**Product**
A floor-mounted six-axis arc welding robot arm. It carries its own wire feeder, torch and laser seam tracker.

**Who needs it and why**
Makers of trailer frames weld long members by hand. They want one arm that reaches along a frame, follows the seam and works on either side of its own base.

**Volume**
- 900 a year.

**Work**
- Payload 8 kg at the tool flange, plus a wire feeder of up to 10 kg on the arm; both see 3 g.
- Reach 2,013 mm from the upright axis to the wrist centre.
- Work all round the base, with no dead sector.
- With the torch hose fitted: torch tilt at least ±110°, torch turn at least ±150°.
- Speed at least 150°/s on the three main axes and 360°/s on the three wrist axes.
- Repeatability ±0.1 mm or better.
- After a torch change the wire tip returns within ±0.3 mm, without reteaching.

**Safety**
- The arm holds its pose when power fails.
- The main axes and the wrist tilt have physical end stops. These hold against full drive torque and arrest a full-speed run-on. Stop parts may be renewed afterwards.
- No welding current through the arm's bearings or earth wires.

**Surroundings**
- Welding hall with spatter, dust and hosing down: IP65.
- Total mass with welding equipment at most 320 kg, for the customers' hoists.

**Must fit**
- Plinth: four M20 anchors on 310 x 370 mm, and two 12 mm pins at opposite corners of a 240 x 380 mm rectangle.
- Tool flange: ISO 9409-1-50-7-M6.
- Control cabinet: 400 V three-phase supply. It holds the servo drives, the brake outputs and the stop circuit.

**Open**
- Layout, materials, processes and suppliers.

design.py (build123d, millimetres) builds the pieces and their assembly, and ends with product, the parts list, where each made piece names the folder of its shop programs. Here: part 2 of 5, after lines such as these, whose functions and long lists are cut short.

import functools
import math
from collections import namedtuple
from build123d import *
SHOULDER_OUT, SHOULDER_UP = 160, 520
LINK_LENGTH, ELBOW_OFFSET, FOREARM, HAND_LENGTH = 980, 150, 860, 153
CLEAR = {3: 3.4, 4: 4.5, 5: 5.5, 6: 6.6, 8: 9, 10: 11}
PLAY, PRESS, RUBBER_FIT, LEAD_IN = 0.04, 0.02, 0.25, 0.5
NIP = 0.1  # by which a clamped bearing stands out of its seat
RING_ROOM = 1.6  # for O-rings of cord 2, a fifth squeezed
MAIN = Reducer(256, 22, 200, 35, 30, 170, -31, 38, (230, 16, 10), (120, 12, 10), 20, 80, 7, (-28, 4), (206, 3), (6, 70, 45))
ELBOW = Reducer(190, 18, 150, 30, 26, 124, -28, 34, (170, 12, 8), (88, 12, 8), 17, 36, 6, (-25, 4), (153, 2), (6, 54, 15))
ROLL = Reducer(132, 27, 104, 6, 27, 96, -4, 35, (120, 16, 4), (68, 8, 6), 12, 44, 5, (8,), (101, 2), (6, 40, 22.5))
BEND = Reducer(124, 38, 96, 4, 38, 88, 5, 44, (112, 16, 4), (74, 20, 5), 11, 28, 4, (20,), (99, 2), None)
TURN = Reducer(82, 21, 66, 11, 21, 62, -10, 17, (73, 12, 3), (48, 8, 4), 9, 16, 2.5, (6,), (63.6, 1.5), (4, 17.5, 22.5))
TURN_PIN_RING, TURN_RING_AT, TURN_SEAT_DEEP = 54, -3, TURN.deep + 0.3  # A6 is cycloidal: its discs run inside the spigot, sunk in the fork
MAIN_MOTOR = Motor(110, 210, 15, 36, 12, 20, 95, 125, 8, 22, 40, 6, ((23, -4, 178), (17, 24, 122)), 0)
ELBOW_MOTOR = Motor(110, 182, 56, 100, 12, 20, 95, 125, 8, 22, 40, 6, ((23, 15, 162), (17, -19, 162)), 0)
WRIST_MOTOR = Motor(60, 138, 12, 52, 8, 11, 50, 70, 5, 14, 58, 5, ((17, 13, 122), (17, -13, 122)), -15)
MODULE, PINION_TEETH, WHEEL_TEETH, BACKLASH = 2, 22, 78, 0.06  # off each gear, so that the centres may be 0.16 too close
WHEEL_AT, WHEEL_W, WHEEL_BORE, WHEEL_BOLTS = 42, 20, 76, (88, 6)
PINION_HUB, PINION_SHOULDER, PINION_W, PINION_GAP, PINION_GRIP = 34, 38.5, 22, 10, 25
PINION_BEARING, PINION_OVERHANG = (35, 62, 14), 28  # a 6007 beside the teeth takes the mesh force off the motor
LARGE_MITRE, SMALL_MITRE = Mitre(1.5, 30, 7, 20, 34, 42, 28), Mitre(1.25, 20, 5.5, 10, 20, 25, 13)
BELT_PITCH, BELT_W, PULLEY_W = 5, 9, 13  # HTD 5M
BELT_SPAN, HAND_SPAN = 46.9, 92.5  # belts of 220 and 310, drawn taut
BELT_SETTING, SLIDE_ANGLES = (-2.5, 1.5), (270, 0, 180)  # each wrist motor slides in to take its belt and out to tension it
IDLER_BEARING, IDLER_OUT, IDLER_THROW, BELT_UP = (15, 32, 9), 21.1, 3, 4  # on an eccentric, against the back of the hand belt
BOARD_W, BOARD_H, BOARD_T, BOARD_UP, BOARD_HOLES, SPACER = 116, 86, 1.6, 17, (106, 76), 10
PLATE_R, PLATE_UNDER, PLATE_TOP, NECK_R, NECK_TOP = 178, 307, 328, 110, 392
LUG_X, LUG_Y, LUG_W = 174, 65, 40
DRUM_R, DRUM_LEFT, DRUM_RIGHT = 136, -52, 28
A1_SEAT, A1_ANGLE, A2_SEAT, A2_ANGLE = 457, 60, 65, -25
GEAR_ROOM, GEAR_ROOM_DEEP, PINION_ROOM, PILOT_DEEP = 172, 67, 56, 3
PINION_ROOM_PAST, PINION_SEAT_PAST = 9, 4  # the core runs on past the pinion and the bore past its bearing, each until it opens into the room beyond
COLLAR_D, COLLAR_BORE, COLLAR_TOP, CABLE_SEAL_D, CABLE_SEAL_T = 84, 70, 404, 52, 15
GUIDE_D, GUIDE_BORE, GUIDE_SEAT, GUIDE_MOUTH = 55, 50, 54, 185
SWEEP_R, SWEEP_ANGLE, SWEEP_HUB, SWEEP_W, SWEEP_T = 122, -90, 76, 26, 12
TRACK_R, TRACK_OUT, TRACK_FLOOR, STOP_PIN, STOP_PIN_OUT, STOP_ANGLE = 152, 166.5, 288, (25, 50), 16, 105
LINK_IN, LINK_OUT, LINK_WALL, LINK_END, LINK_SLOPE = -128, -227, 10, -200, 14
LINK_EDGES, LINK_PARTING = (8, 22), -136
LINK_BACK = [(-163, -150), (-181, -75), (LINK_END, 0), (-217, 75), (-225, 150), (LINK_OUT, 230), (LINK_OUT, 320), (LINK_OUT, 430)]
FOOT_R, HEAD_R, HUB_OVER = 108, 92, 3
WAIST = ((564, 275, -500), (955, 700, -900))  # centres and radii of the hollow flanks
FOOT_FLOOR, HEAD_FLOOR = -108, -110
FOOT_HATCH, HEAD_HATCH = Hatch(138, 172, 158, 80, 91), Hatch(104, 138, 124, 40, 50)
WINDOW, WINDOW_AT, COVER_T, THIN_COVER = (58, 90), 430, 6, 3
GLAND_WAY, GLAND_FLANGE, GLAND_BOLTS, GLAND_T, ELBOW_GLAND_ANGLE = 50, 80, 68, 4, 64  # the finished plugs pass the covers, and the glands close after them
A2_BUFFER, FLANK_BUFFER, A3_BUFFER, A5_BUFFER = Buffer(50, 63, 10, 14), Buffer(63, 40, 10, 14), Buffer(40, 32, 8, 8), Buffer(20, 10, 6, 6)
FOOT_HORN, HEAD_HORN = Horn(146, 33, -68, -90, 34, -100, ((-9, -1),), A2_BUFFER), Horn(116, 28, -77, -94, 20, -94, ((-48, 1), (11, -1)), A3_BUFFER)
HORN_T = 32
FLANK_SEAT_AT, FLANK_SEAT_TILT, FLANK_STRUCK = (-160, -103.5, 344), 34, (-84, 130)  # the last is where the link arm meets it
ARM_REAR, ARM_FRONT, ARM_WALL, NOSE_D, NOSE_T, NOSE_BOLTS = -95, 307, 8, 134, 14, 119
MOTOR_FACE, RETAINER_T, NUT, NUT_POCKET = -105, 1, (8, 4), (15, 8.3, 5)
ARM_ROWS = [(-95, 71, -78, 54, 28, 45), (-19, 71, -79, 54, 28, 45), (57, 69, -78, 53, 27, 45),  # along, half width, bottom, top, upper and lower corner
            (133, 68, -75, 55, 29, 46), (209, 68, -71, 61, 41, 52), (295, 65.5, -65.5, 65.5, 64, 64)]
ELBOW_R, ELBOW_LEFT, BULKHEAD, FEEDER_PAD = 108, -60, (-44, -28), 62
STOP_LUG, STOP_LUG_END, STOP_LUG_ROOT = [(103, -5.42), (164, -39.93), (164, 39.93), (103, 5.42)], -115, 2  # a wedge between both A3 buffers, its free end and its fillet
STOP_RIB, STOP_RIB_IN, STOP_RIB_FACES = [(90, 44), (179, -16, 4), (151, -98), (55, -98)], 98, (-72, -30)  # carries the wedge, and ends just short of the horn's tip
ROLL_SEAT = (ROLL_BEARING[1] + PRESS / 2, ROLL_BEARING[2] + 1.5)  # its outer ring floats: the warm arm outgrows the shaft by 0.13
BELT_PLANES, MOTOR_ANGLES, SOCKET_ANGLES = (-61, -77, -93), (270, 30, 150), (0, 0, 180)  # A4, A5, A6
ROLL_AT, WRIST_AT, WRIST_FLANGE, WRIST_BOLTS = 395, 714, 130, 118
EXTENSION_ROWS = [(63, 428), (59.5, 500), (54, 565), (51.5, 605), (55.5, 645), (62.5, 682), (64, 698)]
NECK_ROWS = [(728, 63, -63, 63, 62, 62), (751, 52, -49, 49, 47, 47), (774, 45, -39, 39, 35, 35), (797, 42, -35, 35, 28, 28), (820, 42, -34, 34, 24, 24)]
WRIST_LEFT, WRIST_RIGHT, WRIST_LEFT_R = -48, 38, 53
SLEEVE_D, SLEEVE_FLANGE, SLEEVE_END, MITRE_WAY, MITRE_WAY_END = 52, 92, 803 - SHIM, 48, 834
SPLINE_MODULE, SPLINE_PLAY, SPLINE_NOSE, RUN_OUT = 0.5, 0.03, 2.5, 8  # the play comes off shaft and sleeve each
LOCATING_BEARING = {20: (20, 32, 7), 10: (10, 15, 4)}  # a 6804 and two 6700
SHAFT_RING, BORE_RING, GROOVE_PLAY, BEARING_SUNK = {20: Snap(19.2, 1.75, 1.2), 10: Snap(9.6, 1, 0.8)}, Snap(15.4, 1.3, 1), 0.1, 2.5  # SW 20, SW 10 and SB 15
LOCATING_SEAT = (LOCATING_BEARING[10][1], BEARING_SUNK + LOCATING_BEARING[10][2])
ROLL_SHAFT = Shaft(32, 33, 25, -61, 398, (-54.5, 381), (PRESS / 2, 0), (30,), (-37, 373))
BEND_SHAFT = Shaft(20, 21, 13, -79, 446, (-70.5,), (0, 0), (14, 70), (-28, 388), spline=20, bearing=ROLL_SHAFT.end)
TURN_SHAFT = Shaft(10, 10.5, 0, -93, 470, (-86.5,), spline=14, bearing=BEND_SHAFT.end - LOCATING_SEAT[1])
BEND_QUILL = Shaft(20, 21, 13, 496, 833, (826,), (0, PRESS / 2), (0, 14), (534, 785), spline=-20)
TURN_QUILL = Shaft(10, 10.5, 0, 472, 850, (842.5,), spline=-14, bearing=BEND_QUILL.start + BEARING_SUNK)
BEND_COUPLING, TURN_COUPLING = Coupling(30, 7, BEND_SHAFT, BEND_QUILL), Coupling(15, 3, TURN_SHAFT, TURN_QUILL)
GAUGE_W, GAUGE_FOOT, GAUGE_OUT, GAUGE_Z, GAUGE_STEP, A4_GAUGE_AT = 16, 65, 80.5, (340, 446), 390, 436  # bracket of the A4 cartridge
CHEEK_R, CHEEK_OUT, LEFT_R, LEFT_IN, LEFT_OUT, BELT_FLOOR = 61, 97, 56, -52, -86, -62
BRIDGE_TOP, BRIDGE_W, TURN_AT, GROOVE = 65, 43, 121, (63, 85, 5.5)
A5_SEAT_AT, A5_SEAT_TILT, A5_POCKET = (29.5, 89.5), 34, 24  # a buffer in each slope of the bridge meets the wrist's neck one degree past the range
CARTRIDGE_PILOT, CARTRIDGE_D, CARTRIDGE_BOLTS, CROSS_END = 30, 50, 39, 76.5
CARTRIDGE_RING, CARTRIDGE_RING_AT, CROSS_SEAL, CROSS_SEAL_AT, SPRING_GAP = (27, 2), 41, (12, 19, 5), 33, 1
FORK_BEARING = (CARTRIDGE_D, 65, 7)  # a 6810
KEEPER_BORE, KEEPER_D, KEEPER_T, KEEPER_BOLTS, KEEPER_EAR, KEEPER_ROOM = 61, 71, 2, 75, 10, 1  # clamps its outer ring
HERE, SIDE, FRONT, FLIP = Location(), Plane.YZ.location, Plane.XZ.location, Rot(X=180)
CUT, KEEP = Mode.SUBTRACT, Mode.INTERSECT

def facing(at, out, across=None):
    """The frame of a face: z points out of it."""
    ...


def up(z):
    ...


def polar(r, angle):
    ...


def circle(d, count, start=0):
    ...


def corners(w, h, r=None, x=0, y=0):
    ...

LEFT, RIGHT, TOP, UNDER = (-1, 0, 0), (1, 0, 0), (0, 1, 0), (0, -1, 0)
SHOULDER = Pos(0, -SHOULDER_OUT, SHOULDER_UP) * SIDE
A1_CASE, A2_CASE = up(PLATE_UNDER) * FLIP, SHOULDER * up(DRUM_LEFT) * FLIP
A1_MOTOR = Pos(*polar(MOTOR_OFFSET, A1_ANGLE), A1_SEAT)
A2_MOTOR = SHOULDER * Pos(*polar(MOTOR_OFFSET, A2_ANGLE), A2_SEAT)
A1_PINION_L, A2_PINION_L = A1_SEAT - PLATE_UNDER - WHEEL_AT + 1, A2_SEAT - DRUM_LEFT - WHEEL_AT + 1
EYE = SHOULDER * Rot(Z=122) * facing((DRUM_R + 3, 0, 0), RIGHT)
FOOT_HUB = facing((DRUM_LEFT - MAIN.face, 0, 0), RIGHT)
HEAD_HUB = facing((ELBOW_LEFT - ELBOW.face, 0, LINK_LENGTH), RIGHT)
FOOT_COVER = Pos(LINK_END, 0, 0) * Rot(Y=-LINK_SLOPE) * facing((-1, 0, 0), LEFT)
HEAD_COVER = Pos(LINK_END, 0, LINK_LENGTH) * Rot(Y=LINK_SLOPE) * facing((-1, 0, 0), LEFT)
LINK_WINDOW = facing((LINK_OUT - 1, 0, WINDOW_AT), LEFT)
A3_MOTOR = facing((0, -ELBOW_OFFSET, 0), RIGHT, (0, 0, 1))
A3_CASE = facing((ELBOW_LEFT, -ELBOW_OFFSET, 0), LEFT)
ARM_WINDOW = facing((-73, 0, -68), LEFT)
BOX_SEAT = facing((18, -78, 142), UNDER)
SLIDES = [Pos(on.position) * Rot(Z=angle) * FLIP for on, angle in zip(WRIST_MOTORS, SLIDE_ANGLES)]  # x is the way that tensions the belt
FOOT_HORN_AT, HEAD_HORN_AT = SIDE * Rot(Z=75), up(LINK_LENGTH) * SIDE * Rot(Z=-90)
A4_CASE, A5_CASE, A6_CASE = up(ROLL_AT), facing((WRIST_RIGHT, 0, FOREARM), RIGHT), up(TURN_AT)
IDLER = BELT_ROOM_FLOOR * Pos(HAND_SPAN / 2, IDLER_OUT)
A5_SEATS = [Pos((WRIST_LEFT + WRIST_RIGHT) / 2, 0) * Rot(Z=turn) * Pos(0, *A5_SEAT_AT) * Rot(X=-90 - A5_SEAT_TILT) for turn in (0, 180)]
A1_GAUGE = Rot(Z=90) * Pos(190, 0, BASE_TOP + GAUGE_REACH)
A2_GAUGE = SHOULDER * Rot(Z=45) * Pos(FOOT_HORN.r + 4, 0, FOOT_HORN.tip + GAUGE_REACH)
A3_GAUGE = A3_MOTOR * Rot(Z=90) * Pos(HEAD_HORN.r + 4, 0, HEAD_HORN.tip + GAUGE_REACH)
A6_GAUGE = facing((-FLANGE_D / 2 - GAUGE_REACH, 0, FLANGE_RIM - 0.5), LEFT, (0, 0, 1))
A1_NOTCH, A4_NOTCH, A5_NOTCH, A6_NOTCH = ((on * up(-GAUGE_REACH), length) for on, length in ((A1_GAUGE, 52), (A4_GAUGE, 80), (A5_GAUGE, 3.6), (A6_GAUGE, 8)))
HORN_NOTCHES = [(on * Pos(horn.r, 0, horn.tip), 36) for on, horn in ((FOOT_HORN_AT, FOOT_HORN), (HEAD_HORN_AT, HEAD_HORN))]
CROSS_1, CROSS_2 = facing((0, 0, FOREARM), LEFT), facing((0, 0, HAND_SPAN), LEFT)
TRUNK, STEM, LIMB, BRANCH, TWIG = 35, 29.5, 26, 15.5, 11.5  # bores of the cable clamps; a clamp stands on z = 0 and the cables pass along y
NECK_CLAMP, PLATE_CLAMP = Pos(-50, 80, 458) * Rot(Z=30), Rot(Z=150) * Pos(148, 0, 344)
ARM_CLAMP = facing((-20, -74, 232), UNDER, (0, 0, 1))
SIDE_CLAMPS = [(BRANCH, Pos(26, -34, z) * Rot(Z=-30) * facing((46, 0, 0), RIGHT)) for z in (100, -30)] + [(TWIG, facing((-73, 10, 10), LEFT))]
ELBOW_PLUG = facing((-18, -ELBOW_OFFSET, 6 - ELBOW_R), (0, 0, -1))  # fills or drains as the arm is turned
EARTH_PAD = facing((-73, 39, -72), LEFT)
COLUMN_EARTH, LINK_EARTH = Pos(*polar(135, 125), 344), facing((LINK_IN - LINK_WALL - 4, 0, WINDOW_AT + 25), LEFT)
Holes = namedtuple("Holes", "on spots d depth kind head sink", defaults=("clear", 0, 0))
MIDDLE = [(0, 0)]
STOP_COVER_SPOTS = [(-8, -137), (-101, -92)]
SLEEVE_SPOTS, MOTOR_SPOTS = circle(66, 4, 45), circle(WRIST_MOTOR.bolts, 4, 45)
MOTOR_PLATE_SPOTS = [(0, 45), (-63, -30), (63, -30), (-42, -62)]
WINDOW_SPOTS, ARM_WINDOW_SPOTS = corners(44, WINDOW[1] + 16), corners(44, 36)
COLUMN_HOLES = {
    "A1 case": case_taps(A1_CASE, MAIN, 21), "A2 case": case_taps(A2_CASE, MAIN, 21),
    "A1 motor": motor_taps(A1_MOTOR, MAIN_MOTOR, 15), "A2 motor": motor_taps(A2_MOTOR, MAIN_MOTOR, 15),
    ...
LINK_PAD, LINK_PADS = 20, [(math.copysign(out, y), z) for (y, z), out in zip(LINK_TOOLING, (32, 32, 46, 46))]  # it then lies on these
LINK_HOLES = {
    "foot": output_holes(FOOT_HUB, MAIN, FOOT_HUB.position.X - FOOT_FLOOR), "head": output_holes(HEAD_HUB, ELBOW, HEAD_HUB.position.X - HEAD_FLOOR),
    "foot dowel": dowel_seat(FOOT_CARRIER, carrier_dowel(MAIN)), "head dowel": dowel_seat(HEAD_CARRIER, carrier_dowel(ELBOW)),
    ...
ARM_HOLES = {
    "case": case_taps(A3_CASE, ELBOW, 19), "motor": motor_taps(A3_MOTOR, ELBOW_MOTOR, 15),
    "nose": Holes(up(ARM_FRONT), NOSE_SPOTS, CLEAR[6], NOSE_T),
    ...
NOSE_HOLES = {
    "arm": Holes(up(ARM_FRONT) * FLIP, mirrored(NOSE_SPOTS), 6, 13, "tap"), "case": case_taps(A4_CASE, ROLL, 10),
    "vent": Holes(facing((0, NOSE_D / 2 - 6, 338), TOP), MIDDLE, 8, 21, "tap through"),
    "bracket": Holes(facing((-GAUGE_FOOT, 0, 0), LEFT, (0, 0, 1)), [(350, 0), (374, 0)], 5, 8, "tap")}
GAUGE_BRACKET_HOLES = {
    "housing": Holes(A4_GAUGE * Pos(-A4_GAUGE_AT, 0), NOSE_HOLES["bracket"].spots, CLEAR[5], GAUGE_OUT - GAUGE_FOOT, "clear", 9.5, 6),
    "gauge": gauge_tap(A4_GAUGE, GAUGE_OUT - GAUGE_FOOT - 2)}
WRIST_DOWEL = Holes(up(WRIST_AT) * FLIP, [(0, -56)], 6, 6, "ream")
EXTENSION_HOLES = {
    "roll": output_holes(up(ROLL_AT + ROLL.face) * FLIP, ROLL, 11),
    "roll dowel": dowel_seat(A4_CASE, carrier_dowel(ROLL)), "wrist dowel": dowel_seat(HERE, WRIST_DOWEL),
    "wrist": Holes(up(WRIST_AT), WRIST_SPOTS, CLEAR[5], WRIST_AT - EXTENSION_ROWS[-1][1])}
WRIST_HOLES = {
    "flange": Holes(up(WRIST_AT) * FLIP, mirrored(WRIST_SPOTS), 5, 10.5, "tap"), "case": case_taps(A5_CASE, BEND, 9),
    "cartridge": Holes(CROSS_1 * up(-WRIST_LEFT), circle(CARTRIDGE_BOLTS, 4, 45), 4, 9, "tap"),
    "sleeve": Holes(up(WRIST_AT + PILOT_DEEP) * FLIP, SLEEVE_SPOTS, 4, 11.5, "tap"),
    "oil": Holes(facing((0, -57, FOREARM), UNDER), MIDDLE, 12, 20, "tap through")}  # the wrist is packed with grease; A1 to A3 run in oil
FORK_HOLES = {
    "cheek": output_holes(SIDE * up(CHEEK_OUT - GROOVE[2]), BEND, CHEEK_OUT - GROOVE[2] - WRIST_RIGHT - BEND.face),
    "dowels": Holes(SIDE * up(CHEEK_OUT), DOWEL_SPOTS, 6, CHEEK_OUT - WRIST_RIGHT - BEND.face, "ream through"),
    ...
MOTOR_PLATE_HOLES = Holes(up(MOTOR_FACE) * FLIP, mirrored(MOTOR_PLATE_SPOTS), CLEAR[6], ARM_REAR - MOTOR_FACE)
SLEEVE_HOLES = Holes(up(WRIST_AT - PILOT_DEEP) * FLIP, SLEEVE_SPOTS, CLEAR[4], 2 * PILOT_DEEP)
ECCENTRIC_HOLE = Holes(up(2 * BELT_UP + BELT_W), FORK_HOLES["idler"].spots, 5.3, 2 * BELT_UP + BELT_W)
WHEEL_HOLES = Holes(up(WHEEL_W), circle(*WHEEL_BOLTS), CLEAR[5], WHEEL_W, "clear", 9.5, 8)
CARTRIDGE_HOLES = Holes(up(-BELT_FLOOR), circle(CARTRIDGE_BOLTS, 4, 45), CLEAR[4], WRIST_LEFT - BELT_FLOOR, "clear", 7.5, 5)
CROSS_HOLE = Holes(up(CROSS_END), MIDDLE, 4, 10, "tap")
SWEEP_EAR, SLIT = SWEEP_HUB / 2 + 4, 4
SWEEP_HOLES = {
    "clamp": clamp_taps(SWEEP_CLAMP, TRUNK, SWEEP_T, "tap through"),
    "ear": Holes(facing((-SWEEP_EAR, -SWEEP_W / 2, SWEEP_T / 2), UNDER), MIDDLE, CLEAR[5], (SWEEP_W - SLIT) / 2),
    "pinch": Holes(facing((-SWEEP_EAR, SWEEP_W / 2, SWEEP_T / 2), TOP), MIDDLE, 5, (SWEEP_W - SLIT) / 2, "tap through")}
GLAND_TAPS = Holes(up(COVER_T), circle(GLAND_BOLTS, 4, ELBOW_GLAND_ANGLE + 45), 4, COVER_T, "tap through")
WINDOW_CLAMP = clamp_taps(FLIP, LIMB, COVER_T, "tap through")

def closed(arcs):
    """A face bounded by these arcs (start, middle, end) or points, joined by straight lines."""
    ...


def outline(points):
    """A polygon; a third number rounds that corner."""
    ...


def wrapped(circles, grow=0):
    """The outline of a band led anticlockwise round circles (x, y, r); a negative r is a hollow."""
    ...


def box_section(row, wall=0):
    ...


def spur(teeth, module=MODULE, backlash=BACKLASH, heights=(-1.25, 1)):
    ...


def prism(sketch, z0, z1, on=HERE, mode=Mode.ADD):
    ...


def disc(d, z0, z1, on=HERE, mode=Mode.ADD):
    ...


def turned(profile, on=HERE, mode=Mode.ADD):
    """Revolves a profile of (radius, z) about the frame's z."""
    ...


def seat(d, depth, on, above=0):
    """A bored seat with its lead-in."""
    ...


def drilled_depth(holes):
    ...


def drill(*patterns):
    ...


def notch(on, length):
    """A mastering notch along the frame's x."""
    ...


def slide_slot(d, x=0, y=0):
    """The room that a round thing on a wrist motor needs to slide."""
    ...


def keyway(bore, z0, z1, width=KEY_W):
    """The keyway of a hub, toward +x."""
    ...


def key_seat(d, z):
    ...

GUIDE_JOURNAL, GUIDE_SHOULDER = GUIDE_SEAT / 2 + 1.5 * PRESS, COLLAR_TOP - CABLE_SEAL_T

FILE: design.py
GUIDE_TUBE = [(GUIDE_BORE / 2 + 0.8, COLLAR_TOP), (GUIDE_JOURNAL - LEAD_IN, COLLAR_TOP), (GUIDE_JOURNAL, COLLAR_TOP - LEAD_IN), (GUIDE_JOURNAL, GUIDE_SHOULDER), (GUIDE_D / 2, GUIDE_SHOULDER),
              (GUIDE_D / 2, GUIDE_MOUTH + LEAD_IN), (GUIDE_D / 2 - LEAD_IN, GUIDE_MOUTH), (GUIDE_BORE / 2 + 1.5, GUIDE_MOUTH), (GUIDE_BORE / 2, GUIDE_MOUTH + 3), (GUIDE_BORE / 2, COLLAR_TOP - 2)]


def make_guide_tube():
    with BuildPart() as part:
        turned(GUIDE_TUBE)
    return part.part


SWEEP_ARM = (Face(Wire.make_circle(SWEEP_HUB / 2)) + outline(corners(SWEEP_R + SWEEP_EAR + 40, SWEEP_W, 3, (SWEEP_R - SWEEP_EAR) / 2 + 13))
             - Face(Wire.make_circle(GUIDE_D / 2)) - outline(corners(SWEEP_HUB, SLIT, x=-SWEEP_HUB / 2))).face()


def make_sweep_arm():
    with BuildPart() as part:
        prism(SWEEP_ARM, 0, SWEEP_T)
        drill(*SWEEP_HOLES.values())
    return part.part


BOARD_SPOTS = corners(*BOARD_HOLES) + MIDDLE


def make_resolver_board():
    with BuildPart() as part:
        prism(corners(BOARD_W, BOARD_H), 0, BOARD_T)
        drill(Holes(up(BOARD_T), BOARD_SPOTS, 3.2, BOARD_T))
    return part.part


# ---------------------------------------------------------------- column
STOP_COVER = [(2, -147, 4), (2, -127, 4), (-30, -126, 40), (-80, -106, 40), (-94, -84, 6), (-108, -84, 4), (-124, -128, 6), (-92, -156, 100), (-44, -174, 6), (-22, -149, 10)]


@functools.cache
def column_casting():
    pad, low = MAIN_MOTOR.side + 4, PLATE_TOP + 6 - SHOULDER_UP
    drum = wrapped([(0, 0, DRUM_R), (66, low + 6, 6), (112, low + 6, 6)])
    with BuildPart() as blend:  # of drum and neck
        prism(closed([[(DRUM_RIGHT - 0.5, -127), (DRUM_RIGHT + 4.5, -111), (45, -99.5)], [(DRUM_RIGHT - 5, -95)], [(DRUM_RIGHT - 5, -127)]]), PLATE_TOP, NECK_TOP + 16)
        prism(Face(drum.outer_wire().offset_2d(-1)), 0, A2_SEAT, SHOULDER, KEEP)
    with BuildPart() as part:
        prism(drum, DRUM_LEFT, DRUM_RIGHT, SHOULDER)
        fillet(part.faces().sort_by(Axis.X)[-1].edges(), 4)
        turned([(0, PLATE_UNDER), (PLATE_R, PLATE_UNDER), (PLATE_R - 0.4, PLATE_TOP, 2), (NECK_R + 2, PLATE_TOP + 14, 14), (NECK_R, NECK_TOP, 12), (0, NECK_TOP)], Rot(Z=100))
        revolve(Rot(Z=-84) * FRONT * outline([(80, NECK_TOP - 16), (NECK_R, NECK_TOP - 16), (NECK_R, NECK_TOP + 23, 6), (80, NECK_TOP + 23)]), Axis.Z, 66)  # shoulder under the A2 motor
        add(blend.part)
        turned([(0, -4), (11, -4, 2), (13, 2), (0, 2)], SHOULDER * Rot(Z=98) * facing((DRUM_R, 0, -12), RIGHT), CUT)  # dimple on the drum
        for x, y in corners(2 * LUG_X - 30, 2 * LUG_Y):
            prism(corners(30, LUG_W, 3, x, y), PLATE_UNDER, PLATE_TOP)
        for angle in (-72, -104):
            prism([(PLATE_R - 12, -26), (PLATE_R + 11, -10, 3), (PLATE_R + 11, 10, 3), (PLATE_R - 12, 26)], PLATE_UNDER, PLATE_TOP, Rot(Z=angle))
        prism([(-52, -200), (-16, -142, 8), (-86, -114, 40), (-118, -87, 20), (-200, -87), (-200, -200)], PLATE_UNDER, PLATE_TOP + 14, mode=CUT)  # room for the link arm
        turned([(0, PLATE_TOP + 4 - A1_SEAT), (36, PLATE_TOP + 4 - A1_SEAT), (38, -108, 10), (53, -82, 10), (53, -20), (0, -20)], A1_MOTOR)
        prism(corners(pad, pad, 8), -24, 0, A1_MOTOR)
        loft([A2_MOTOR * up(z) * outline(corners(pad + flare, pad + flare, 8 + 3 * flare, -flare / 4, flare / 4)) for z, flare in ((0, 0), (-14, 1), (-28, 5), (DRUM_RIGHT - A2_SEAT - 6, 17))])
        prism(Face(outline(STOP_COVER).outer_wire().offset_2d(1.5)), PLATE_TOP, PLATE_TOP + 14, mode=CUT)
        for name, buffer, foot in (("buffer 1", A2_BUFFER, Pos(-92, -42, PLATE_TOP - 2) * outline(corners(72, 72, 30))),
                                   ("buffer 2", FLANK_BUFFER, Pos(-133, -48, PLATE_UNDER + 3) * outline(corners(64, 64, 30)))):  # buttresses of the A2 buffers
            on = Plane(COLUMN_HOLES[name].on.position, RIGHT, COLUMN_HOLES[name].on.z_axis.direction).location
            loft([foot, on * outline(corners(buffer.d + 2, buffer.d + 2, buffer.d / 2 - 2))])
            disc(buffer.d + 8, 0, 20, on, CUT)
        prism(corners(30, 20, 3, -5), -COLUMN_HOLES["A1 gauge"].depth, 0, A1_GAUGE)
        prism([(-19, -14), (10, -14, 2), (10, 0, 2), (-10, 0), (-14, 10), (-19, 10)], -10, 10, A2_GAUGE * FRONT)
        disc(44, PLATE_TOP - 2, PLATE_UNDER + 44, Pos(polar(TRACK_R, STOP_ANGLE)))
        disc(COLLAR_D, NECK_TOP - 1, COLLAR_TOP)
        disc(16, -12, 0, COLUMN_EARTH)
        turned([(0, 0), (15, 0), (24, -9), (0, -9)], EYE)
        prism(corners(STEM + 32, 22, 5), PLATE_TOP - NECK_CLAMP.position.Z, 0, NECK_CLAMP)
        prism(corners(LIMB + 32, 22, 5), -18, 0, PLATE_CLAMP)
        for holes in (COLUMN_HOLES["oil"], COLUMN_HOLES["A1 oil"]):
            for spot in holes.spots:
                turned([(0, 0), (14, 0), (17, -4), (0, -4)], holes.on * Pos(spot))
        for case, motor, pinion in ((A1_CASE, A1_MOTOR, A1_PINION_L), (A2_CASE, A2_MOTOR, A2_PINION_L)):  # gear rooms
            turned([(0, 0), (MAIN.spigot / 2 - 3, 0), (MAIN.spigot / 2 - 3, 2 - MAIN.deep), (GEAR_ROOM / 2, 2 - MAIN.deep), (GEAR_ROOM / 2, -GEAR_ROOM_DEEP, 4), (0, -GEAR_ROOM_DEEP)], case, CUT)
            turned([(0, 0), (42, 0), (42, -22, 4), (PINION_ROOM / 2, -34, 4), (PINION_ROOM / 2, -pinion - PINION_ROOM_PAST, 3), (0, -pinion - PINION_ROOM_PAST)], motor, CUT)
        for x, y in COLUMN_HOLES["oil"].spots:
            prism(wrapped([(x, y, 11), (x / 2, y / 2, 11)]), 0, DRUM_LEFT + GEAR_ROOM_DEEP, SHOULDER, CUT)
        disc(COLLAR_BORE - 5, PLATE_UNDER, GUIDE_SHOULDER - 2.5, mode=CUT)
        disc(GUIDE_SEAT - 5, PLATE_UNDER, COLLAR_TOP + 1, mode=CUT)
    return part.part


def make_column():
    with BuildPart() as part:
        add(column_casting())
        for case, motor, pinion in ((A1_CASE, A1_MOTOR, A1_PINION_L), (A2_CASE, A2_MOTOR, A2_PINION_L)):
            seat(MAIN.spigot, MAIN.deep + 1, case)
            seat(MAIN_MOTOR.pilot, PILOT_DEEP + 1, motor)
            disc(PINION_BEARING[1] + PRESS / 2, PINION_OVERHANG - pinion - PINION_SEAT_PAST, 0, motor, CUT)  # the outer ring floats
        disc(COLLAR_BORE, PLATE_UNDER, GUIDE_SHOULDER, mode=CUT)
        disc(GUIDE_SEAT, PLATE_UNDER, COLLAR_TOP + 1, mode=CUT)
        seat(80, 8, A1_CASE * up(-GEAR_ROOM_DEEP))  # lip seal 65 x 80 x 8
        drill(*COLUMN_HOLES.values())
    return part.part


def make_stop_cover():  # closes the stop's track where the plate is cut away
    with BuildPart() as part:
        prism(STOP_COVER, 0, THIN_COVER)
        drill(Holes(up(THIN_COVER), STOP_COVER_SPOTS, CLEAR[5], THIN_COVER))
    return part.part


def make_main_wheel():
    with BuildPart() as part:
        prism(spur(WHEEL_TEETH), 0, WHEEL_W)
        seat(WHEEL_BORE, WHEEL_W, FLIP)
        drill(WHEEL_HOLES)
    return part.part


def pinion_hub(length):
    journal, shoulder = (PINION_BEARING[0] + PRESS / 2) / 2, length - PINION_OVERHANG
    return [(0, PINION_GAP), (PINION_HUB / 2, PINION_GAP), (PINION_HUB / 2, shoulder - PINION_BEARING[2] - 2), (journal, shoulder - PINION_BEARING[2]), (journal, shoulder),
            (PINION_SHOULDER / 2, shoulder), (PINION_SHOULDER / 2, length - PINION_W), (0, length - PINION_W)]


def pinion(length):
    """A motor pinion; z is measured from the motor's flange."""
    with BuildPart() as part:
        prism(spur(PINION_TEETH), length - PINION_W, length)
        turned(pinion_hub(length))
        seat(MAIN_MOTOR.shaft, MAIN_MOTOR.reach - PINION_GAP, up(PINION_GAP) * FLIP)
        keyway(MAIN_MOTOR.shaft, PINION_GAP, MAIN_MOTOR.reach - 3, MAIN_MOTOR.key)
        drill(Holes(up(length), MIDDLE, CLEAR[8], length - MAIN_MOTOR.reach, "clear", 15, length - MAIN_MOTOR.reach - PINION_GRIP))
    return part.part


def make_a1_pinion():
    return pinion(A1_PINION_L)


def make_a2_pinion():
    return pinion(A2_PINION_L)


# ---------------------------------------------------------------- link arm
def link_body(wall):
    """The link arm's skin, or the room that lies a wall inside it."""
    flanks = [(0, 0, FOOT_R), *WAIST, (0, LINK_LENGTH, HEAD_R), *[(-y, z, r) for y, z, r in WAIST[::-1]]]
    back = [Vector(x + wall, z) for x, z in LINK_BACK] + [Vector(x + wall, LINK_LENGTH - z) for x, z in LINK_BACK[::-1]]
    with BuildPart() as part:
        prism(wrapped(flanks, -wall), LINK_OUT - 2, LINK_IN - wall, SIDE)
        draft([f for f in part.faces() if abs(f.normal_at().X) < 0.5], Plane((LINK_PARTING, 0, 0), z_dir=LEFT), 1)
        prism(Face(Wire([Edge.make_spline(back), *Wire.make_polygon([back[-1], (0, back[-1].Y), (0, back[0].Y), back[0]], close=False).edges()])), -150, 150, FRONT, KEEP)
        fillet(next(f for f in part.faces() if f.normal_at().X < -0.5).edges(), LINK_EDGES[1] - wall)
        fillet(part.faces().sort_by(Axis.X)[-1].edges(), 3 if wall else LINK_EDGES[0])
    return part.part


LINK_HUBS = ((FOOT_HUB, FOOT_R, FOOT_FLOOR, FOOT_COVER, FOOT_HATCH, MAIN), (HEAD_HUB, HEAD_R, HEAD_FLOOR, HEAD_COVER, HEAD_HATCH, ELBOW))
WINDOW_COVER = corners(WINDOW[0] + 12, WINDOW[1] + 32, 10)


def horn_shape(horn):
    """A drafted horn with a rounded tip; it has its nominal size level with the buffers."""
    sections = [up(x) * outline(corners(HORN_T + grow, horn.wide + grow, (24 + grow) / 2, horn.r)) for x in (LINK_IN - 2, horn.tip) for grow in [0.05 * (horn.level - x)]]
    solid = Solid.make_loft([section.outer_wire() for section in sections], True)
    return solid.fillet(7, solid.faces().sort_by(Axis.Z)[-1].edges())


@functools.cache
def link_skin():
    with BuildPart() as part:
        add(link_body(0))
        for hub, r, _, cover, hatch, _ in LINK_HUBS:
            root = LINK_PARTING - hub.position.X
            turned([(0, PILOT_DEEP), (r + HUB_OVER - 1, PILOT_DEEP, 2), (r + HUB_OVER, root, 6), (r - 4, root - 12), (0, root - 12)], hub)
            turned([(0, 0), (hatch.cover / 2, 0), (hatch.cover / 2 + 2.5, -6), (0, -6)], cover)
        prism(WINDOW_COVER, -3, 0, LINK_WINDOW)
        for y, z in LINK_PADS:
            turned([(0, 0), (LINK_PAD / 2, 0), (LINK_PAD / 2 + 2, -6), (0, -6)], facing((LINK_WINDOW.position.X, y, z), LEFT))
        for on, horn, r in ((FOOT_HORN_AT, FOOT_HORN, FOOT_R), (HEAD_HORN_AT, HEAD_HORN, HEAD_R)):
            add(on * horn_shape(horn))
            extrude(on * up(LINK_PARTING) * outline(corners(horn.r - r, horn.web_w, x=(horn.r + r) / 2 - 3)), horn.web - LINK_PARTING, dir=RIGHT, taper=1.5)
        loft([SIDE * up(x) * outline([(-86, 50), (-28, 90), (-32, top, 5), (-68, top, 5)]) for x, top in ((LINK_IN - 2, 150), (-98, 136))])  # gusset over the hub
        prism([(-123, 142, 3), (-119, 118, 3), (-103, 118, 3), (-103, 132, 3)], 56, 90, FRONT, CUT)
    return part.part


@functools.cache
def link_room():
    with BuildPart() as part:
        add(link_body(LINK_WALL))
        for hub, r, floor, _, hatch, _ in LINK_HUBS:
            axis = up(hub.position.Z) * SIDE
            turned([(0, -70), (hatch.cap / 2 - 3, -70), (hatch.cap / 2 - 3, floor), (r - 16, floor, 6), (r - 16, LINK_IN - LINK_WALL - 2),
                    (hatch.opening / 2, LINK_IN - LINK_WALL - 2), (hatch.opening / 2, LINK_OUT - 10), (0, LINK_OUT - 10)], axis)
        prism(corners(*WINDOW, 8), -20, 10, LINK_WINDOW)
        disc(18, -6, 1.5, LINK_EARTH, CUT)
        prism(corners(36, 110, 17), LINK_OUT, LINK_IN, SIDE * Pos(FLANK_STRUCK) * Rot(Z=-11.5), CUT)  # the wall is 18 thick where it meets the buffer
    return part.part


def make_link_arm():
    skin, room = link_skin(), link_room()
    with BuildPart() as part:
        add(skin)
        add(room, mode=CUT)
        for hub, _, floor, _, hatch, gear in LINK_HUBS:
            seat(gear.out, PILOT_DEEP, hub * up(PILOT_DEEP))
            disc(hatch.ring + 4.2, -RING_ROOM, 0, hub, CUT)
            seat(hatch.cap, hub.position.X - floor, hub * up(-RING_ROOM))
        for tip in HORN_NOTCHES:
            notch(*tip)
        disc(24, 0, 2, LINK_EARTH, CUT)
        drill(*LINK_HOLES.values())
    return part.part


def hatch_cover(hatch):
    with BuildPart() as part:
        disc(hatch.cover, 0, COVER_T)
        drill(GLAND_TAPS, Holes(up(COVER_T), MIDDLE, GLAND_WAY, COVER_T), Holes(up(COVER_T), circle(hatch.bolts, 6), CLEAR[5], COVER_T))
    return part.part


def make_foot_cover():
    return hatch_cover(FOOT_HATCH)


def make_head_cover():
    return hatch_cover(HEAD_HATCH)


def make_link_cover():
    with BuildPart() as part:
        prism(WINDOW_COVER, 0, COVER_T)
        drill(WINDOW_CLAMP, Holes(up(COVER_T), WINDOW_SPOTS, CLEAR[5], COVER_T))
    return part.part


# ---------------------------------------------------------------- arm housing and forearm
ARM_COVER = corners(56, 48, 6)
FEEDER_PADS = [corners(76, 22, 8, y=y) for y in (-130, -70, 50)]


def screw_pockets(floor, z0, z1, half):
    """Four pockets on the diagonals, for the screws of a flange."""
    for angle in (45, 135, 225, 315):
        window = Solid.make_loft([(Rot(Z=angle) * SIDE * up(r) * outline(corners(2 * half * r / 60, z1 - z0, 6, y=(z0 + z1) / 2))).outer_wire() for r in (30, 100)], True)
        add(window - Solid.make_cylinder(floor, z1 + 1), mode=CUT)

@functools.cache
def arm_room():
    with BuildPart() as part:
        loft([box_section(row, ARM_WALL) for row in ARM_ROWS])
        turned([(0, BULKHEAD[1]), (100, BULKHEAD[1]), (100, 160), (38, 228), (38, ARM_FRONT), (0, ARM_FRONT)], mode=KEEP)
        disc(ELBOW.d + 6, -30, 20, A3_CASE, CUT)
        for name in ("tray", "box", "clamp", "side clamp 1", "side clamp 2", "side clamp 3"):
            holes = ARM_HOLES[name]
            for spot in holes.spots:
                disc(2 * holes.d + 4, -drilled_depth(holes) - 6, 0, holes.on * Pos(spot), CUT)
        disc(76, 260, ARM_FRONT + 1)
        disc(38, BULKHEAD[0] - 1, BULKHEAD[1] + 1)
        prism(wrapped([(*polar(r, a + b), size) for a in sorted(MOTOR_ANGLES) for r, b, size in ((BELT_SPAN, 0, 21), (62, 60, -27))]), ARM_REAR - 1, BULKHEAD[0])
        prism(corners(26, 40, 5, y=2), -45, 1, ARM_WINDOW)
    return part.part


def stop_lug():
    with BuildPart() as part:
        prism(STOP_RIB, *STOP_RIB_FACES)
        disc(2 * STOP_RIB_IN, STOP_RIB_FACES[0], ELBOW_LEFT, mode=CUT)
        prism(STOP_LUG, STOP_LUG_END, STOP_RIB_FACES[0], Rot(Z=sum(angle for angle, _ in HEAD_HORN.stops) / 2))
        root = part.faces().filter_by(Plane.XY).sort_by(Axis.Z)[1].inner_wires()[0].edges().sort_by(Axis.Y)
        fillet([root[0], root[-1]], STOP_LUG_ROOT)
    return part.part


@functools.cache
def arm_casting():
    room, lug = arm_room(), stop_lug()
    with BuildPart() as part:
        loft([box_section(row) for row in ARM_ROWS])
        disc(NOSE_D, ARM_FRONT - NOSE_T, ARM_FRONT)
        screw_pockets(46, 240, ARM_FRONT - NOSE_T, 37)
        turned([(0, 0), (ELBOW_R - 2, 0, 10), (ELBOW_R, ELBOW_LEFT), (0, ELBOW_LEFT)], A3_MOTOR)
        add(A3_MOTOR * lug)
        prism([(-21, -13), (10, -13, 2), (10, 0, 2), (-10, 0), (-13, 10), (-21, 10)], -10, 10, A3_GAUGE * FRONT)
        prism(corners(34, 132, 4, 7, 168), 60, 70, SIDE)  # name panel
        for z in (164, 214):
            turned([(0, 50), (12, 50), (10, 69, 2), (4, 69), (4, 66), (0, 66)], Pos(0, -33, z) * SIDE)
        for pad in FEEDER_PADS:
            prism(pad, -12, 0, ARM_HOLES["tray"].on)
        prism(ARM_COVER, -10, 0, ARM_WINDOW)
        disc(16, -14, 0, EARTH_PAD)
        prism(corners(26, 60, 5, x=-8), -10, 0, BOX_SEAT)
        prism(corners(LIMB + 32, 22, 5), -14, 0, ARM_CLAMP)
        for bore, on in SIDE_CLAMPS:
            prism(corners(bore + 32, 22, 5), -12, 0, on)
        add(room, mode=CUT)
        turned([(0, 10), (ELBOW.spigot / 2 - 3, 10), (ELBOW.spigot / 2 - 3, 2 - ELBOW.deep), (44, 2 - ELBOW.deep), (44, ELBOW_LEFT), (0, ELBOW_LEFT)], A3_CASE, CUT)
    return part.part


def make_arm_housing():
    casting = arm_casting()
    with BuildPart() as part:
        add(casting)
        disc(ELBOW.d + 3, 0, 30, A3_CASE, CUT)
        seat(ELBOW.spigot, ELBOW.deep + 1, A3_CASE)
        seat(ELBOW_MOTOR.pilot, -ELBOW_LEFT, A3_MOTOR)
        seat(90, PILOT_DEEP + 1, up(ARM_FRONT))
        seat(*ROLL_SEAT, up(BULKHEAD[0]) * FLIP)
        disc(20, 0, 8, ELBOW_PLUG, CUT)
        drill(*ARM_HOLES.values())
    return part.part


def make_arm_cover():
    with BuildPart() as part:
        prism(ARM_COVER, 0, THIN_COVER)
        drill(Holes(up(THIN_COVER), ARM_WINDOW_SPOTS, CLEAR[4], THIN_COVER))
    return part.part


MOTOR_PLATE = [(75, 55, 6), (-75, 55, 6), (-75, -81, 42), (75, -81, 42)]
NUT_POCKETS = [corners(*NUT_POCKET[:2], 1.8, x + sum(BELT_SETTING) / 2, y) for x, y in MOTOR_SPOTS]
RETAINER_WINDOWS = [Pos(polar(BELT_SPAN, at)) * Rot(Z=way) * slide_slot(38) for at, way in zip(MOTOR_ANGLES, SLIDE_ANGLES)]


def make_motor_plate():
    thick = ARM_REAR - RETAINER_T - MOTOR_FACE
    with BuildPart() as part:
        prism(MOTOR_PLATE, MOTOR_FACE, MOTOR_FACE + thick)
        for on in SLIDES:
            prism(slide_slot(WRIST_MOTOR.pilot + PLAY), -thick, 0, on, CUT)
            for spot, pocket in zip(MOTOR_SPOTS, NUT_POCKETS):
                prism(slide_slot(CLEAR[5], *spot), -thick, 0, on, CUT)
                prism(pocket, -thick, NUT_POCKET[2] - thick, on, CUT)
        drill(MOTOR_PLATE_HOLES)
    return part.part


def make_nut_retainer():  # keeps the sliding nuts in the motor plate
    with BuildPart() as part:
        prism(MOTOR_PLATE, 0, RETAINER_T)
        for window in RETAINER_WINDOWS:
            prism(window, 0, RETAINER_T, mode=CUT)
        drill(Holes(up(RETAINER_T), MOTOR_PLATE_SPOTS, CLEAR[6], RETAINER_T))
    return part.part


ROLL_HOUSING = [(41, ARM_FRONT - PILOT_DEEP), (44.5, ARM_FRONT - PILOT_DEEP), (45 - PLAY / 2, ARM_FRONT - PILOT_DEEP + LEAD_IN), (45 - PLAY / 2, ARM_FRONT),
                (NOSE_D / 2 - 1, ARM_FRONT), (NOSE_D / 2, ARM_FRONT + 1), (NOSE_D / 2, ROLL_AT - 1), (NOSE_D / 2 - 1, ROLL_AT), (ROLL.spigot / 2 + LEAD_IN, ROLL_AT),
                (ROLL.spigot / 2, ROLL_AT - LEAD_IN), (ROLL.spigot / 2, ROLL_AT - 35), (41, ROLL_AT - 35)]


def make_a4_housing():
    with BuildPart() as part:
        turned(ROLL_HOUSING)
        disc(16, 0, 10, NOSE_HOLES["vent"].on, CUT)
        prism(wrapped([(z, 0, GAUGE_W / 2) for z in (GAUGE_Z[0], ROLL_AT)]), 0, 5, NOSE_HOLES["bracket"].on, CUT)  # keys the gauge bracket
        drill(*NOSE_HOLES.values())
    return part.part


def make_gauge_bracket():  # reaches over the A4 reducer
    with BuildPart() as part:
        prism(corners(GAUGE_OUT - GAUGE_FOOT, GAUGE_W - PRESS, x=-(GAUGE_OUT + GAUGE_FOOT) / 2), *GAUGE_Z)
        prism(corners(4, GAUGE_W, x=-GAUGE_FOOT), GAUGE_STEP, GAUGE_Z[1], mode=CUT)
        drill(*GAUGE_BRACKET_HOLES.values())
    return part.part


@functools.cache
def extension_casting():
    rear, front, web = EXTENSION_ROWS[0], EXTENSION_ROWS[-1], ROLL_AT + ROLL.face + EXTENSION_HOLES["roll"].depth
    ends = [front, (WRIST_FLANGE / 2, front[1]), (WRIST_FLANGE / 2, WRIST_AT), (0, WRIST_AT), (0, rear[1]), rear]
    with BuildPart() as part:
        turned(Face(Wire([Edge.make_spline([Vector(p) for p in EXTENSION_ROWS]), *Wire.make_polygon(ends, close=False).edges()])))
        screw_pockets(47, 660, front[1], 32)
        turned([(0, rear[1]), (22, rear[1]), (22, web), (55, web, 6), (42, 600, 200), (40, WRIST_AT), (0, WRIST_AT)], mode=CUT)
    return part.part


def make_extension():
    with BuildPart() as part:
        add(extension_casting())
        seat(ROLL.out, ROLL_AT + ROLL.face - EXTENSION_ROWS[0][1], up(EXTENSION_ROWS[0][1]) * FLIP)
        seat(SLEEVE_FLANGE, PILOT_DEEP + 0.5, up(WRIST_AT))  # centres on the sleeve, clear of its face
        notch(*A4_NOTCH)
        drill(*EXTENSION_HOLES.values())
    return part.part


def cup_seats(shaft):
    """Mouth and floor of the bores for the needle bearings."""
    return [(mouth, mouth + way * deep) for mouth, way, deep in zip((shaft.start, shaft.end), (1, -1), shaft.cups) if deep]


def spline_teeth(shaft):
    return round(shaft.d / SPLINE_MODULE) - 2


def neck_d(shaft):
    return shaft.d - 4.8 * SPLINE_MODULE


def from_tip(shaft, length):
    """The place that lies this far in from a shaft's splined end."""
    return shaft.end - length if shaft.spline > 0 else shaft.start + length


def neck(shaft):
    """From and to of the room behind the teeth, in which the hob runs out."""
    return from_tip(shaft, abs(shaft.spline)), from_tip(shaft, abs(shaft.spline) + RUN_OUT)


def snap_faces(shaft):
    """For each snap ring on a shaft, the face that it holds and the side of that face on which it lies."""
    faces = [(shaft.bearing, -1), (shaft.bearing + LOCATING_BEARING[shaft.d][2], 1)] if shaft.bearing else []
    return faces + [(FOREARM - SMALL_MITRE.back, -1)] * (shaft is TURN_QUILL)


def bore_snap_face(shaft):
    return from_tip(shaft, BEARING_SUNK), 1 if shaft.spline > 0 else -1


def snap_groove(ring, z, side):
    return sorted((z - side * GROOVE_PLAY, z + side * ring.thick))


def drive_shaft(shaft):
    rear, front = ((shaft.d + fit) / 2 for fit in shaft.fits)
    middle = [(rear, shaft.unground[0]), *[(shaft.stock / 2, z) for z in shaft.unground], (front, shaft.unground[1])] if shaft.unground else []
    grooves = [(SHAFT_RING[shaft.d].groove, *snap_groove(SHAFT_RING[shaft.d], *face)) for face in snap_faces(shaft)]
    with BuildPart() as part:
        turned([(shaft.bore / 2, shaft.start), (rear - 0.3, shaft.start), (rear, shaft.start + 0.3), *middle, (front, shaft.end - 0.3), (front - 0.3, shaft.end), (shaft.bore / 2, shaft.end)])
        for d, z0, z1 in grooves + [(neck_d(shaft), *neck(shaft))] * bool(shaft.spline):
            turned([(d / 2, z0), (shaft.d, z0), (shaft.d, z1), (d / 2, z1)], mode=CUT)
        if shaft.spline:
            tip, nose = from_tip(shaft, 0), from_tip(shaft, SPLINE_NOSE)
            turned([(neck_d(shaft) / 2, tip), (shaft.d, tip), (shaft.d, nose), (shaft.d / 2, nose)], mode=CUT)
            prism(Face(Wire.make_circle(shaft.d)) - spur(spline_teeth(shaft), SPLINE_MODULE, SPLINE_PLAY, (-1.25, 1.1)), *sorted((tip, neck(shaft)[0])), mode=CUT)
        if shaft.spline and shaft.bore:
            disc(LOCATING_SEAT[0], *sorted((tip, from_tip(shaft, LOCATING_SEAT[1]))), mode=CUT)
            disc(BORE_RING.groove, *snap_groove(BORE_RING, *bore_snap_face(shaft)), mode=CUT)
        for ends in cup_seats(shaft):
            disc(shaft.bore + 1, *sorted(ends), mode=CUT)
        for z in shaft.keys:
            key_seat(shaft.d, z)
    return part.part


def make_a4_shaft():
    return drive_shaft(ROLL_SHAFT)


def make_a5_shaft():
    return drive_shaft(BEND_SHAFT)


def make_a6_shaft():
    return drive_shaft(TURN_SHAFT)


def make_a5_quill():
    return drive_shaft(BEND_QUILL)


def make_a6_quill():
    return drive_shaft(TURN_QUILL)


SLEEVE_TEETH = (-0.9, 1.25)  # in modules from the pitch circle


def coupling_profile(c):
    start, end, bore = neck(c.shaft)[0] - c.funnel, neck(c.quill)[1], SPLINE_MODULE * (spline_teeth(c.shaft) / 2 + SLEEVE_TEETH[0])
    return [(c.d / 2 - 1, start), (c.d / 2 - 0.5, start), (c.d / 2, start + 0.5), (c.d / 2, end), (bore, end), (bore, start + c.funnel)]


def coupling_spline(c):
    return spur(spline_teeth(c.shaft), SPLINE_MODULE, -SPLINE_PLAY, SLEEVE_TEETH)


def shaft_coupling(c):
    """A splined sleeve, bonded on its quill and packed with grease, with a funnel for the shaft."""
    profile = coupling_profile(c)
    with BuildPart() as part:
        turned(profile)
        prism(coupling_spline(c), profile[0][1], profile[3][1], mode=CUT)
    return part.part


def make_a5_coupling():
    return shaft_coupling(BEND_COUPLING)


def make_a6_coupling():
    return shaft_coupling(TURN_COUPLING)


BEARING_SLEEVE = [(19, WRIST_AT - PILOT_DEEP), (SLEEVE_FLANGE / 2 - LEAD_IN, WRIST_AT - PILOT_DEEP), ((SLEEVE_FLANGE - PLAY) / 2, WRIST_AT - PILOT_DEEP + LEAD_IN),
                  ((SLEEVE_FLANGE - PLAY) / 2, WRIST_AT + PILOT_DEEP), ((SLEEVE_D - PLAY) / 2, WRIST_AT + PILOT_DEEP), ((SLEEVE_D - PLAY) / 2, SLEEVE_END - LEAD_IN),
                  (SLEEVE_D / 2 - LEAD_IN, SLEEVE_END), (21 + LEAD_IN, SLEEVE_END), (21, SLEEVE_END - LEAD_IN), (21, SLEEVE_END - 9), (19, SLEEVE_END - 9)]


def make_bearing_sleeve():
    with BuildPart() as part:
        turned(BEARING_SLEEVE)
        drill(SLEEVE_HOLES)
    return part.part


# ---------------------------------------------------------------- wrist
@functools.cache
def wrist_casting():
    pivot = up(FOREARM) * SIDE
    with BuildPart() as part:
        loft([box_section(row) for row in NECK_ROWS])
        prism([(70, 742), (WRIST_RIGHT - 1, 793, 20), (WRIST_RIGHT - 1, 830), (70, 830)], -60, 60, FRONT, CUT)
        for side in (SIDE, Rot(Z=180) * SIDE):
            for way in (1, -1):
                prism([(5 * way, 732, 3), (41 * way, 732, 2), (13 * way, 764, 2)], 33, 70, side, CUT)  # pockets beside the rib
        turned([(0, WRIST_AT), (WRIST_FLANGE / 2 - 0.5, WRIST_AT), (WRIST_FLANGE / 2 - 0.5, NECK_ROWS[0][0] - 1, 3), (WRIST_FLANGE / 2 - 5, NECK_ROWS[0][0] + 3), (0, NECK_ROWS[0][0] + 3)])
        turned([(0, WRIST_LEFT), (WRIST_LEFT_R, WRIST_LEFT, 8), (BEND.d / 2, 16, 120), (BEND.d / 2, WRIST_RIGHT - 1), (BEND.d / 2 - 1, WRIST_RIGHT), (0, WRIST_RIGHT)], pivot)
        turned([(0, -27), (38, -27, 6), (38, WRIST_RIGHT), (0, WRIST_RIGHT)], pivot, CUT)
        disc(MITRE_WAY - 5, WRIST_AT, FOREARM - 10, mode=CUT)
    return part.part


def make_wrist_body():
    with BuildPart() as part:
        add(wrist_casting())
        seat(SLEEVE_FLANGE, PILOT_DEEP, up(WRIST_AT) * FLIP)
        seat(SLEEVE_D, FOREARM - LARGE_MITRE.back - WRIST_AT - PILOT_DEEP, up(WRIST_AT + PILOT_DEEP) * FLIP)  # bearing 6304
        disc(MITRE_WAY, WRIST_AT, MITRE_WAY_END, mode=CUT)
        seat(BEND.spigot, BEND.deep + 1, A5_CASE)
        seat(CARTRIDGE_PILOT, 22, CROSS_1 * up(-WRIST_LEFT))
        disc(20, 0, 8, WRIST_HOLES["oil"].on, CUT)
        drill(*WRIST_HOLES.values(), WRIST_DOWEL)
    return part.part


LEFT_CHEEK, BELT_ROOM = [(0, 0, LEFT_R), (0, HAND_SPAN, 39)], [(0, 0, 35), (0, HAND_SPAN, 27)]


@functools.cache
def fork_casting():
    inner = WRIST_RIGHT + BEND.face
    with BuildPart() as throat:
        prism([(70, -70), (70, 131), (16, BRIDGE_TOP, 10), (-16, BRIDGE_TOP, 10), (-70, 131), (-70, -70)], LEFT_IN, inner + 1.5, SIDE)
        fillet([e for e in throat.faces().sort_by(Axis.X)[-1].edges() if e.center().Z > BRIDGE_TOP - 1], 10)  # blend of bridge and cheek
    with BuildPart() as part:
        prism(wrapped([(0, 0, CHEEK_R), (BRIDGE_W + 150, 100, -150), (BRIDGE_W - 5, 140, 5), (5 - BRIDGE_W, 140, 5), (-BRIDGE_W - 150, 100, -150)]), LEFT_IN, CHEEK_OUT + 1, SIDE)
        prism([(LEFT_IN, -70), (CHEEK_OUT, -70), (CHEEK_OUT, 92, 22), (62, TURN_AT, 30), (LEFT_IN, TURN_AT)], -70, 70, FRONT, KEEP)
        fillet([e for e in part.edges() if e.bounding_box().min.X > 45 and e.bounding_box().size.Z > 0.1 or e.center().Z > TURN_AT - 0.1 and e.bounding_box().size.X > 50], 2)
        add(throat.part, mode=CUT)
        for y in (-50, 14):
            prism([(42, 72, 2), (76, 72, 2), (76, 94, 2)], y, y + 36, FRONT, CUT)  # lightening pockets in the bridge
        prism(corners(66, 30, 12), -4, 6, Pos(79, 0, 107) * Rot(Y=40) * Rot(Z=90), CUT)
        disc(BEND.out, inner, inner + 2, SIDE)
        prism(wrapped(LEFT_CHEEK), LEFT_OUT, LEFT_IN, SIDE)
        for angle in (-22, -68, -112, -158):
            prism(corners(24, 20, 8, y=(LEFT_IN + LEFT_OUT) / 2), LEFT_R - 12, LEFT_R + 1, SIDE * Rot(Z=angle) * SIDE, CUT)
        prism(wrapped(BELT_ROOM), LEFT_OUT, BELT_FLOOR, SIDE, CUT)
        disc(40, 0, BELT_FLOOR - LEFT_OUT, IDLER, CUT)
        prism(corners(40, 20, 4, -14.5), -FORK_HOLES["A6 gauge"].depth, 0, A6_GAUGE)
        for on in A5_SEATS:
            turned([(0, 0), (A5_POCKET / 2, 0, 1.5), (A5_POCKET / 2 + 0.5, A5_BUFFER.long), (0, A5_BUFFER.long)], on, CUT)  # room for the buffer to bulge
        disc(59, BELT_FLOOR, LEFT_IN, SIDE, CUT)
        turned([(0, 75), (17, 75, 4), (17, 112), (28, 114), (28, TURN_AT), (0, TURN_AT)], mode=CUT)
    return part.part


def make_fork():
    with BuildPart() as part:
        add(fork_casting())
        turned(corners((GROOVE[1] - GROOVE[0]) / 2, 2 * GROOVE[2], x=(GROOVE[0] + GROOVE[1]) / 4, y=CHEEK_OUT), SIDE, CUT)
        disc(13, 0, 4, FORK_HOLES["A5 gauge"].on, CUT)
        keeper = FORK_HOLES["keeper"]
        for spot, d in [((0, 0), KEEPER_D)] + [(spot, KEEPER_EAR) for spot in keeper.spots]:
            disc(d + 2 * KEEPER_ROOM, 0, BELT_FLOOR - LEFT_OUT + NIP, keeper.on * Pos(spot), CUT)
        seat(FORK_BEARING[1] - PRESS, FORK_BEARING[2] - NIP, keeper.on)
        disc(CARTRIDGE_D + 1, -WRIST_LEFT, -BELT_FLOOR, CROSS_2, CUT)
        seat(CARTRIDGE_PILOT, -WRIST_LEFT - 6, CROSS_2 * up(-WRIST_LEFT))
        seat(TURN.spigot, TURN_SEAT_DEEP, A6_CASE)
        drill(*FORK_HOLES.values())
    return part.part


KEEPER = (Face(Wire.make_circle(KEEPER_D / 2)) + [Pos(spot) * Face(Wire.make_circle(KEEPER_EAR / 2)) for spot in FORK_HOLES["keeper"].spots]).face()


def make_bearing_keeper():  # keeps the 6810 from creeping and walking when the warm fork lets go of it
    with BuildPart() as part:
        prism(KEEPER, 0, KEEPER_T)
        drill(Holes(up(KEEPER_T), MIDDLE, KEEPER_BORE, KEEPER_T), Holes(up(KEEPER_T), FORK_HOLES["keeper"].spots, CLEAR[4], KEEPER_T))
    return part.part


# Each bearing is pressed on one ring only, the one that turns under the load: a 6900 on its shaft, the 6810 in the fork.
CROSS_SEAT, CROSS_JOURNAL, FORK_JOURNAL = (22 + PRESS / 2) / 2, (10 + PRESS / 2) / 2, (CARTRIDGE_D - PRESS / 2) / 2
CARTRIDGE = [(11.3, SMALL_MITRE.back), (CARTRIDGE_PILOT / 2 - LEAD_IN, SMALL_MITRE.back), ((CARTRIDGE_PILOT - PLAY) / 2, SMALL_MITRE.back + LEAD_IN),
             ((CARTRIDGE_PILOT - PLAY) / 2, -WRIST_LEFT), (FORK_JOURNAL, -WRIST_LEFT), (FORK_JOURNAL, -BELT_FLOOR - LEAD_IN), (FORK_JOURNAL - LEAD_IN, -BELT_FLOOR),
             (11.3, -BELT_FLOOR), (CROSS_SEAT, -BELT_FLOOR - 0.3), (CROSS_SEAT, -BELT_FLOOR - 6 - SPRING_GAP), (CROSS_SEAL[1] / 2, -BELT_FLOOR - 6 - SPRING_GAP),
             (CROSS_SEAL[1] / 2, SMALL_MITRE.back + 6), (CROSS_SEAT, SMALL_MITRE.back + 6), (CROSS_SEAT, SMALL_MITRE.back + 0.3)]
CARTRIDGE_GROOVE = 1.35 * CARTRIDGE_RING[1]
CROSS_SHAFT = [(0, 10), (4.7, 10), (CROSS_JOURNAL, 10.3), (CROSS_JOURNAL, SMALL_MITRE.back + 6), (CROSS_SEAL[0] / 2, SMALL_MITRE.back + 6), (CROSS_SEAL[0] / 2, -BELT_FLOOR - 6),
               (CROSS_JOURNAL, -BELT_FLOOR - 6), (CROSS_JOURNAL, CROSS_END - 0.3), (4.7, CROSS_END), (0, CROSS_END)]
CROSS_KEYS = (17.5, 70)


def make_cartridge():
    with BuildPart() as part:
        turned(CARTRIDGE)
        turned(corners(4, CARTRIDGE_GROOVE, x=CARTRIDGE_RING[0] / 2 + 2, y=CARTRIDGE_RING_AT), mode=CUT)
        drill(CARTRIDGE_HOLES)
    return part.part


def make_cross_shaft():
    with BuildPart() as part:
        turned(CROSS_SHAFT)
        for z in CROSS_KEYS:
            key_seat(SMALL_MITRE.bore, z)
        drill(CROSS_HOLE)
    return part.part


IDLER_JOURNAL, ECCENTRIC_FLATS = (IDLER_BEARING[0] + PRESS / 2) / 2, 10
ECCENTRIC = [(0, 0), (9.5, 0), (9.5, BELT_UP), (IDLER_JOURNAL, BELT_UP), (IDLER_JOURNAL, ECCENTRIC_HOLE.depth - 0.3), (IDLER_JOURNAL - 0.3, ECCENTRIC_HOLE.depth), (0, ECCENTRIC_HOLE.depth)]


def make_eccentric():  # turned by its flats until the belt is taut, then screwed fast
    with BuildPart() as part:
        turned(ECCENTRIC)
        for side in (1, -1):
            prism(corners(20, 6, y=side * (ECCENTRIC_FLATS / 2 + 3)), BELT_UP + BELT_W, ECCENTRIC_HOLE.depth, mode=CUT)
        drill(ECCENTRIC_HOLE)
    return part.part
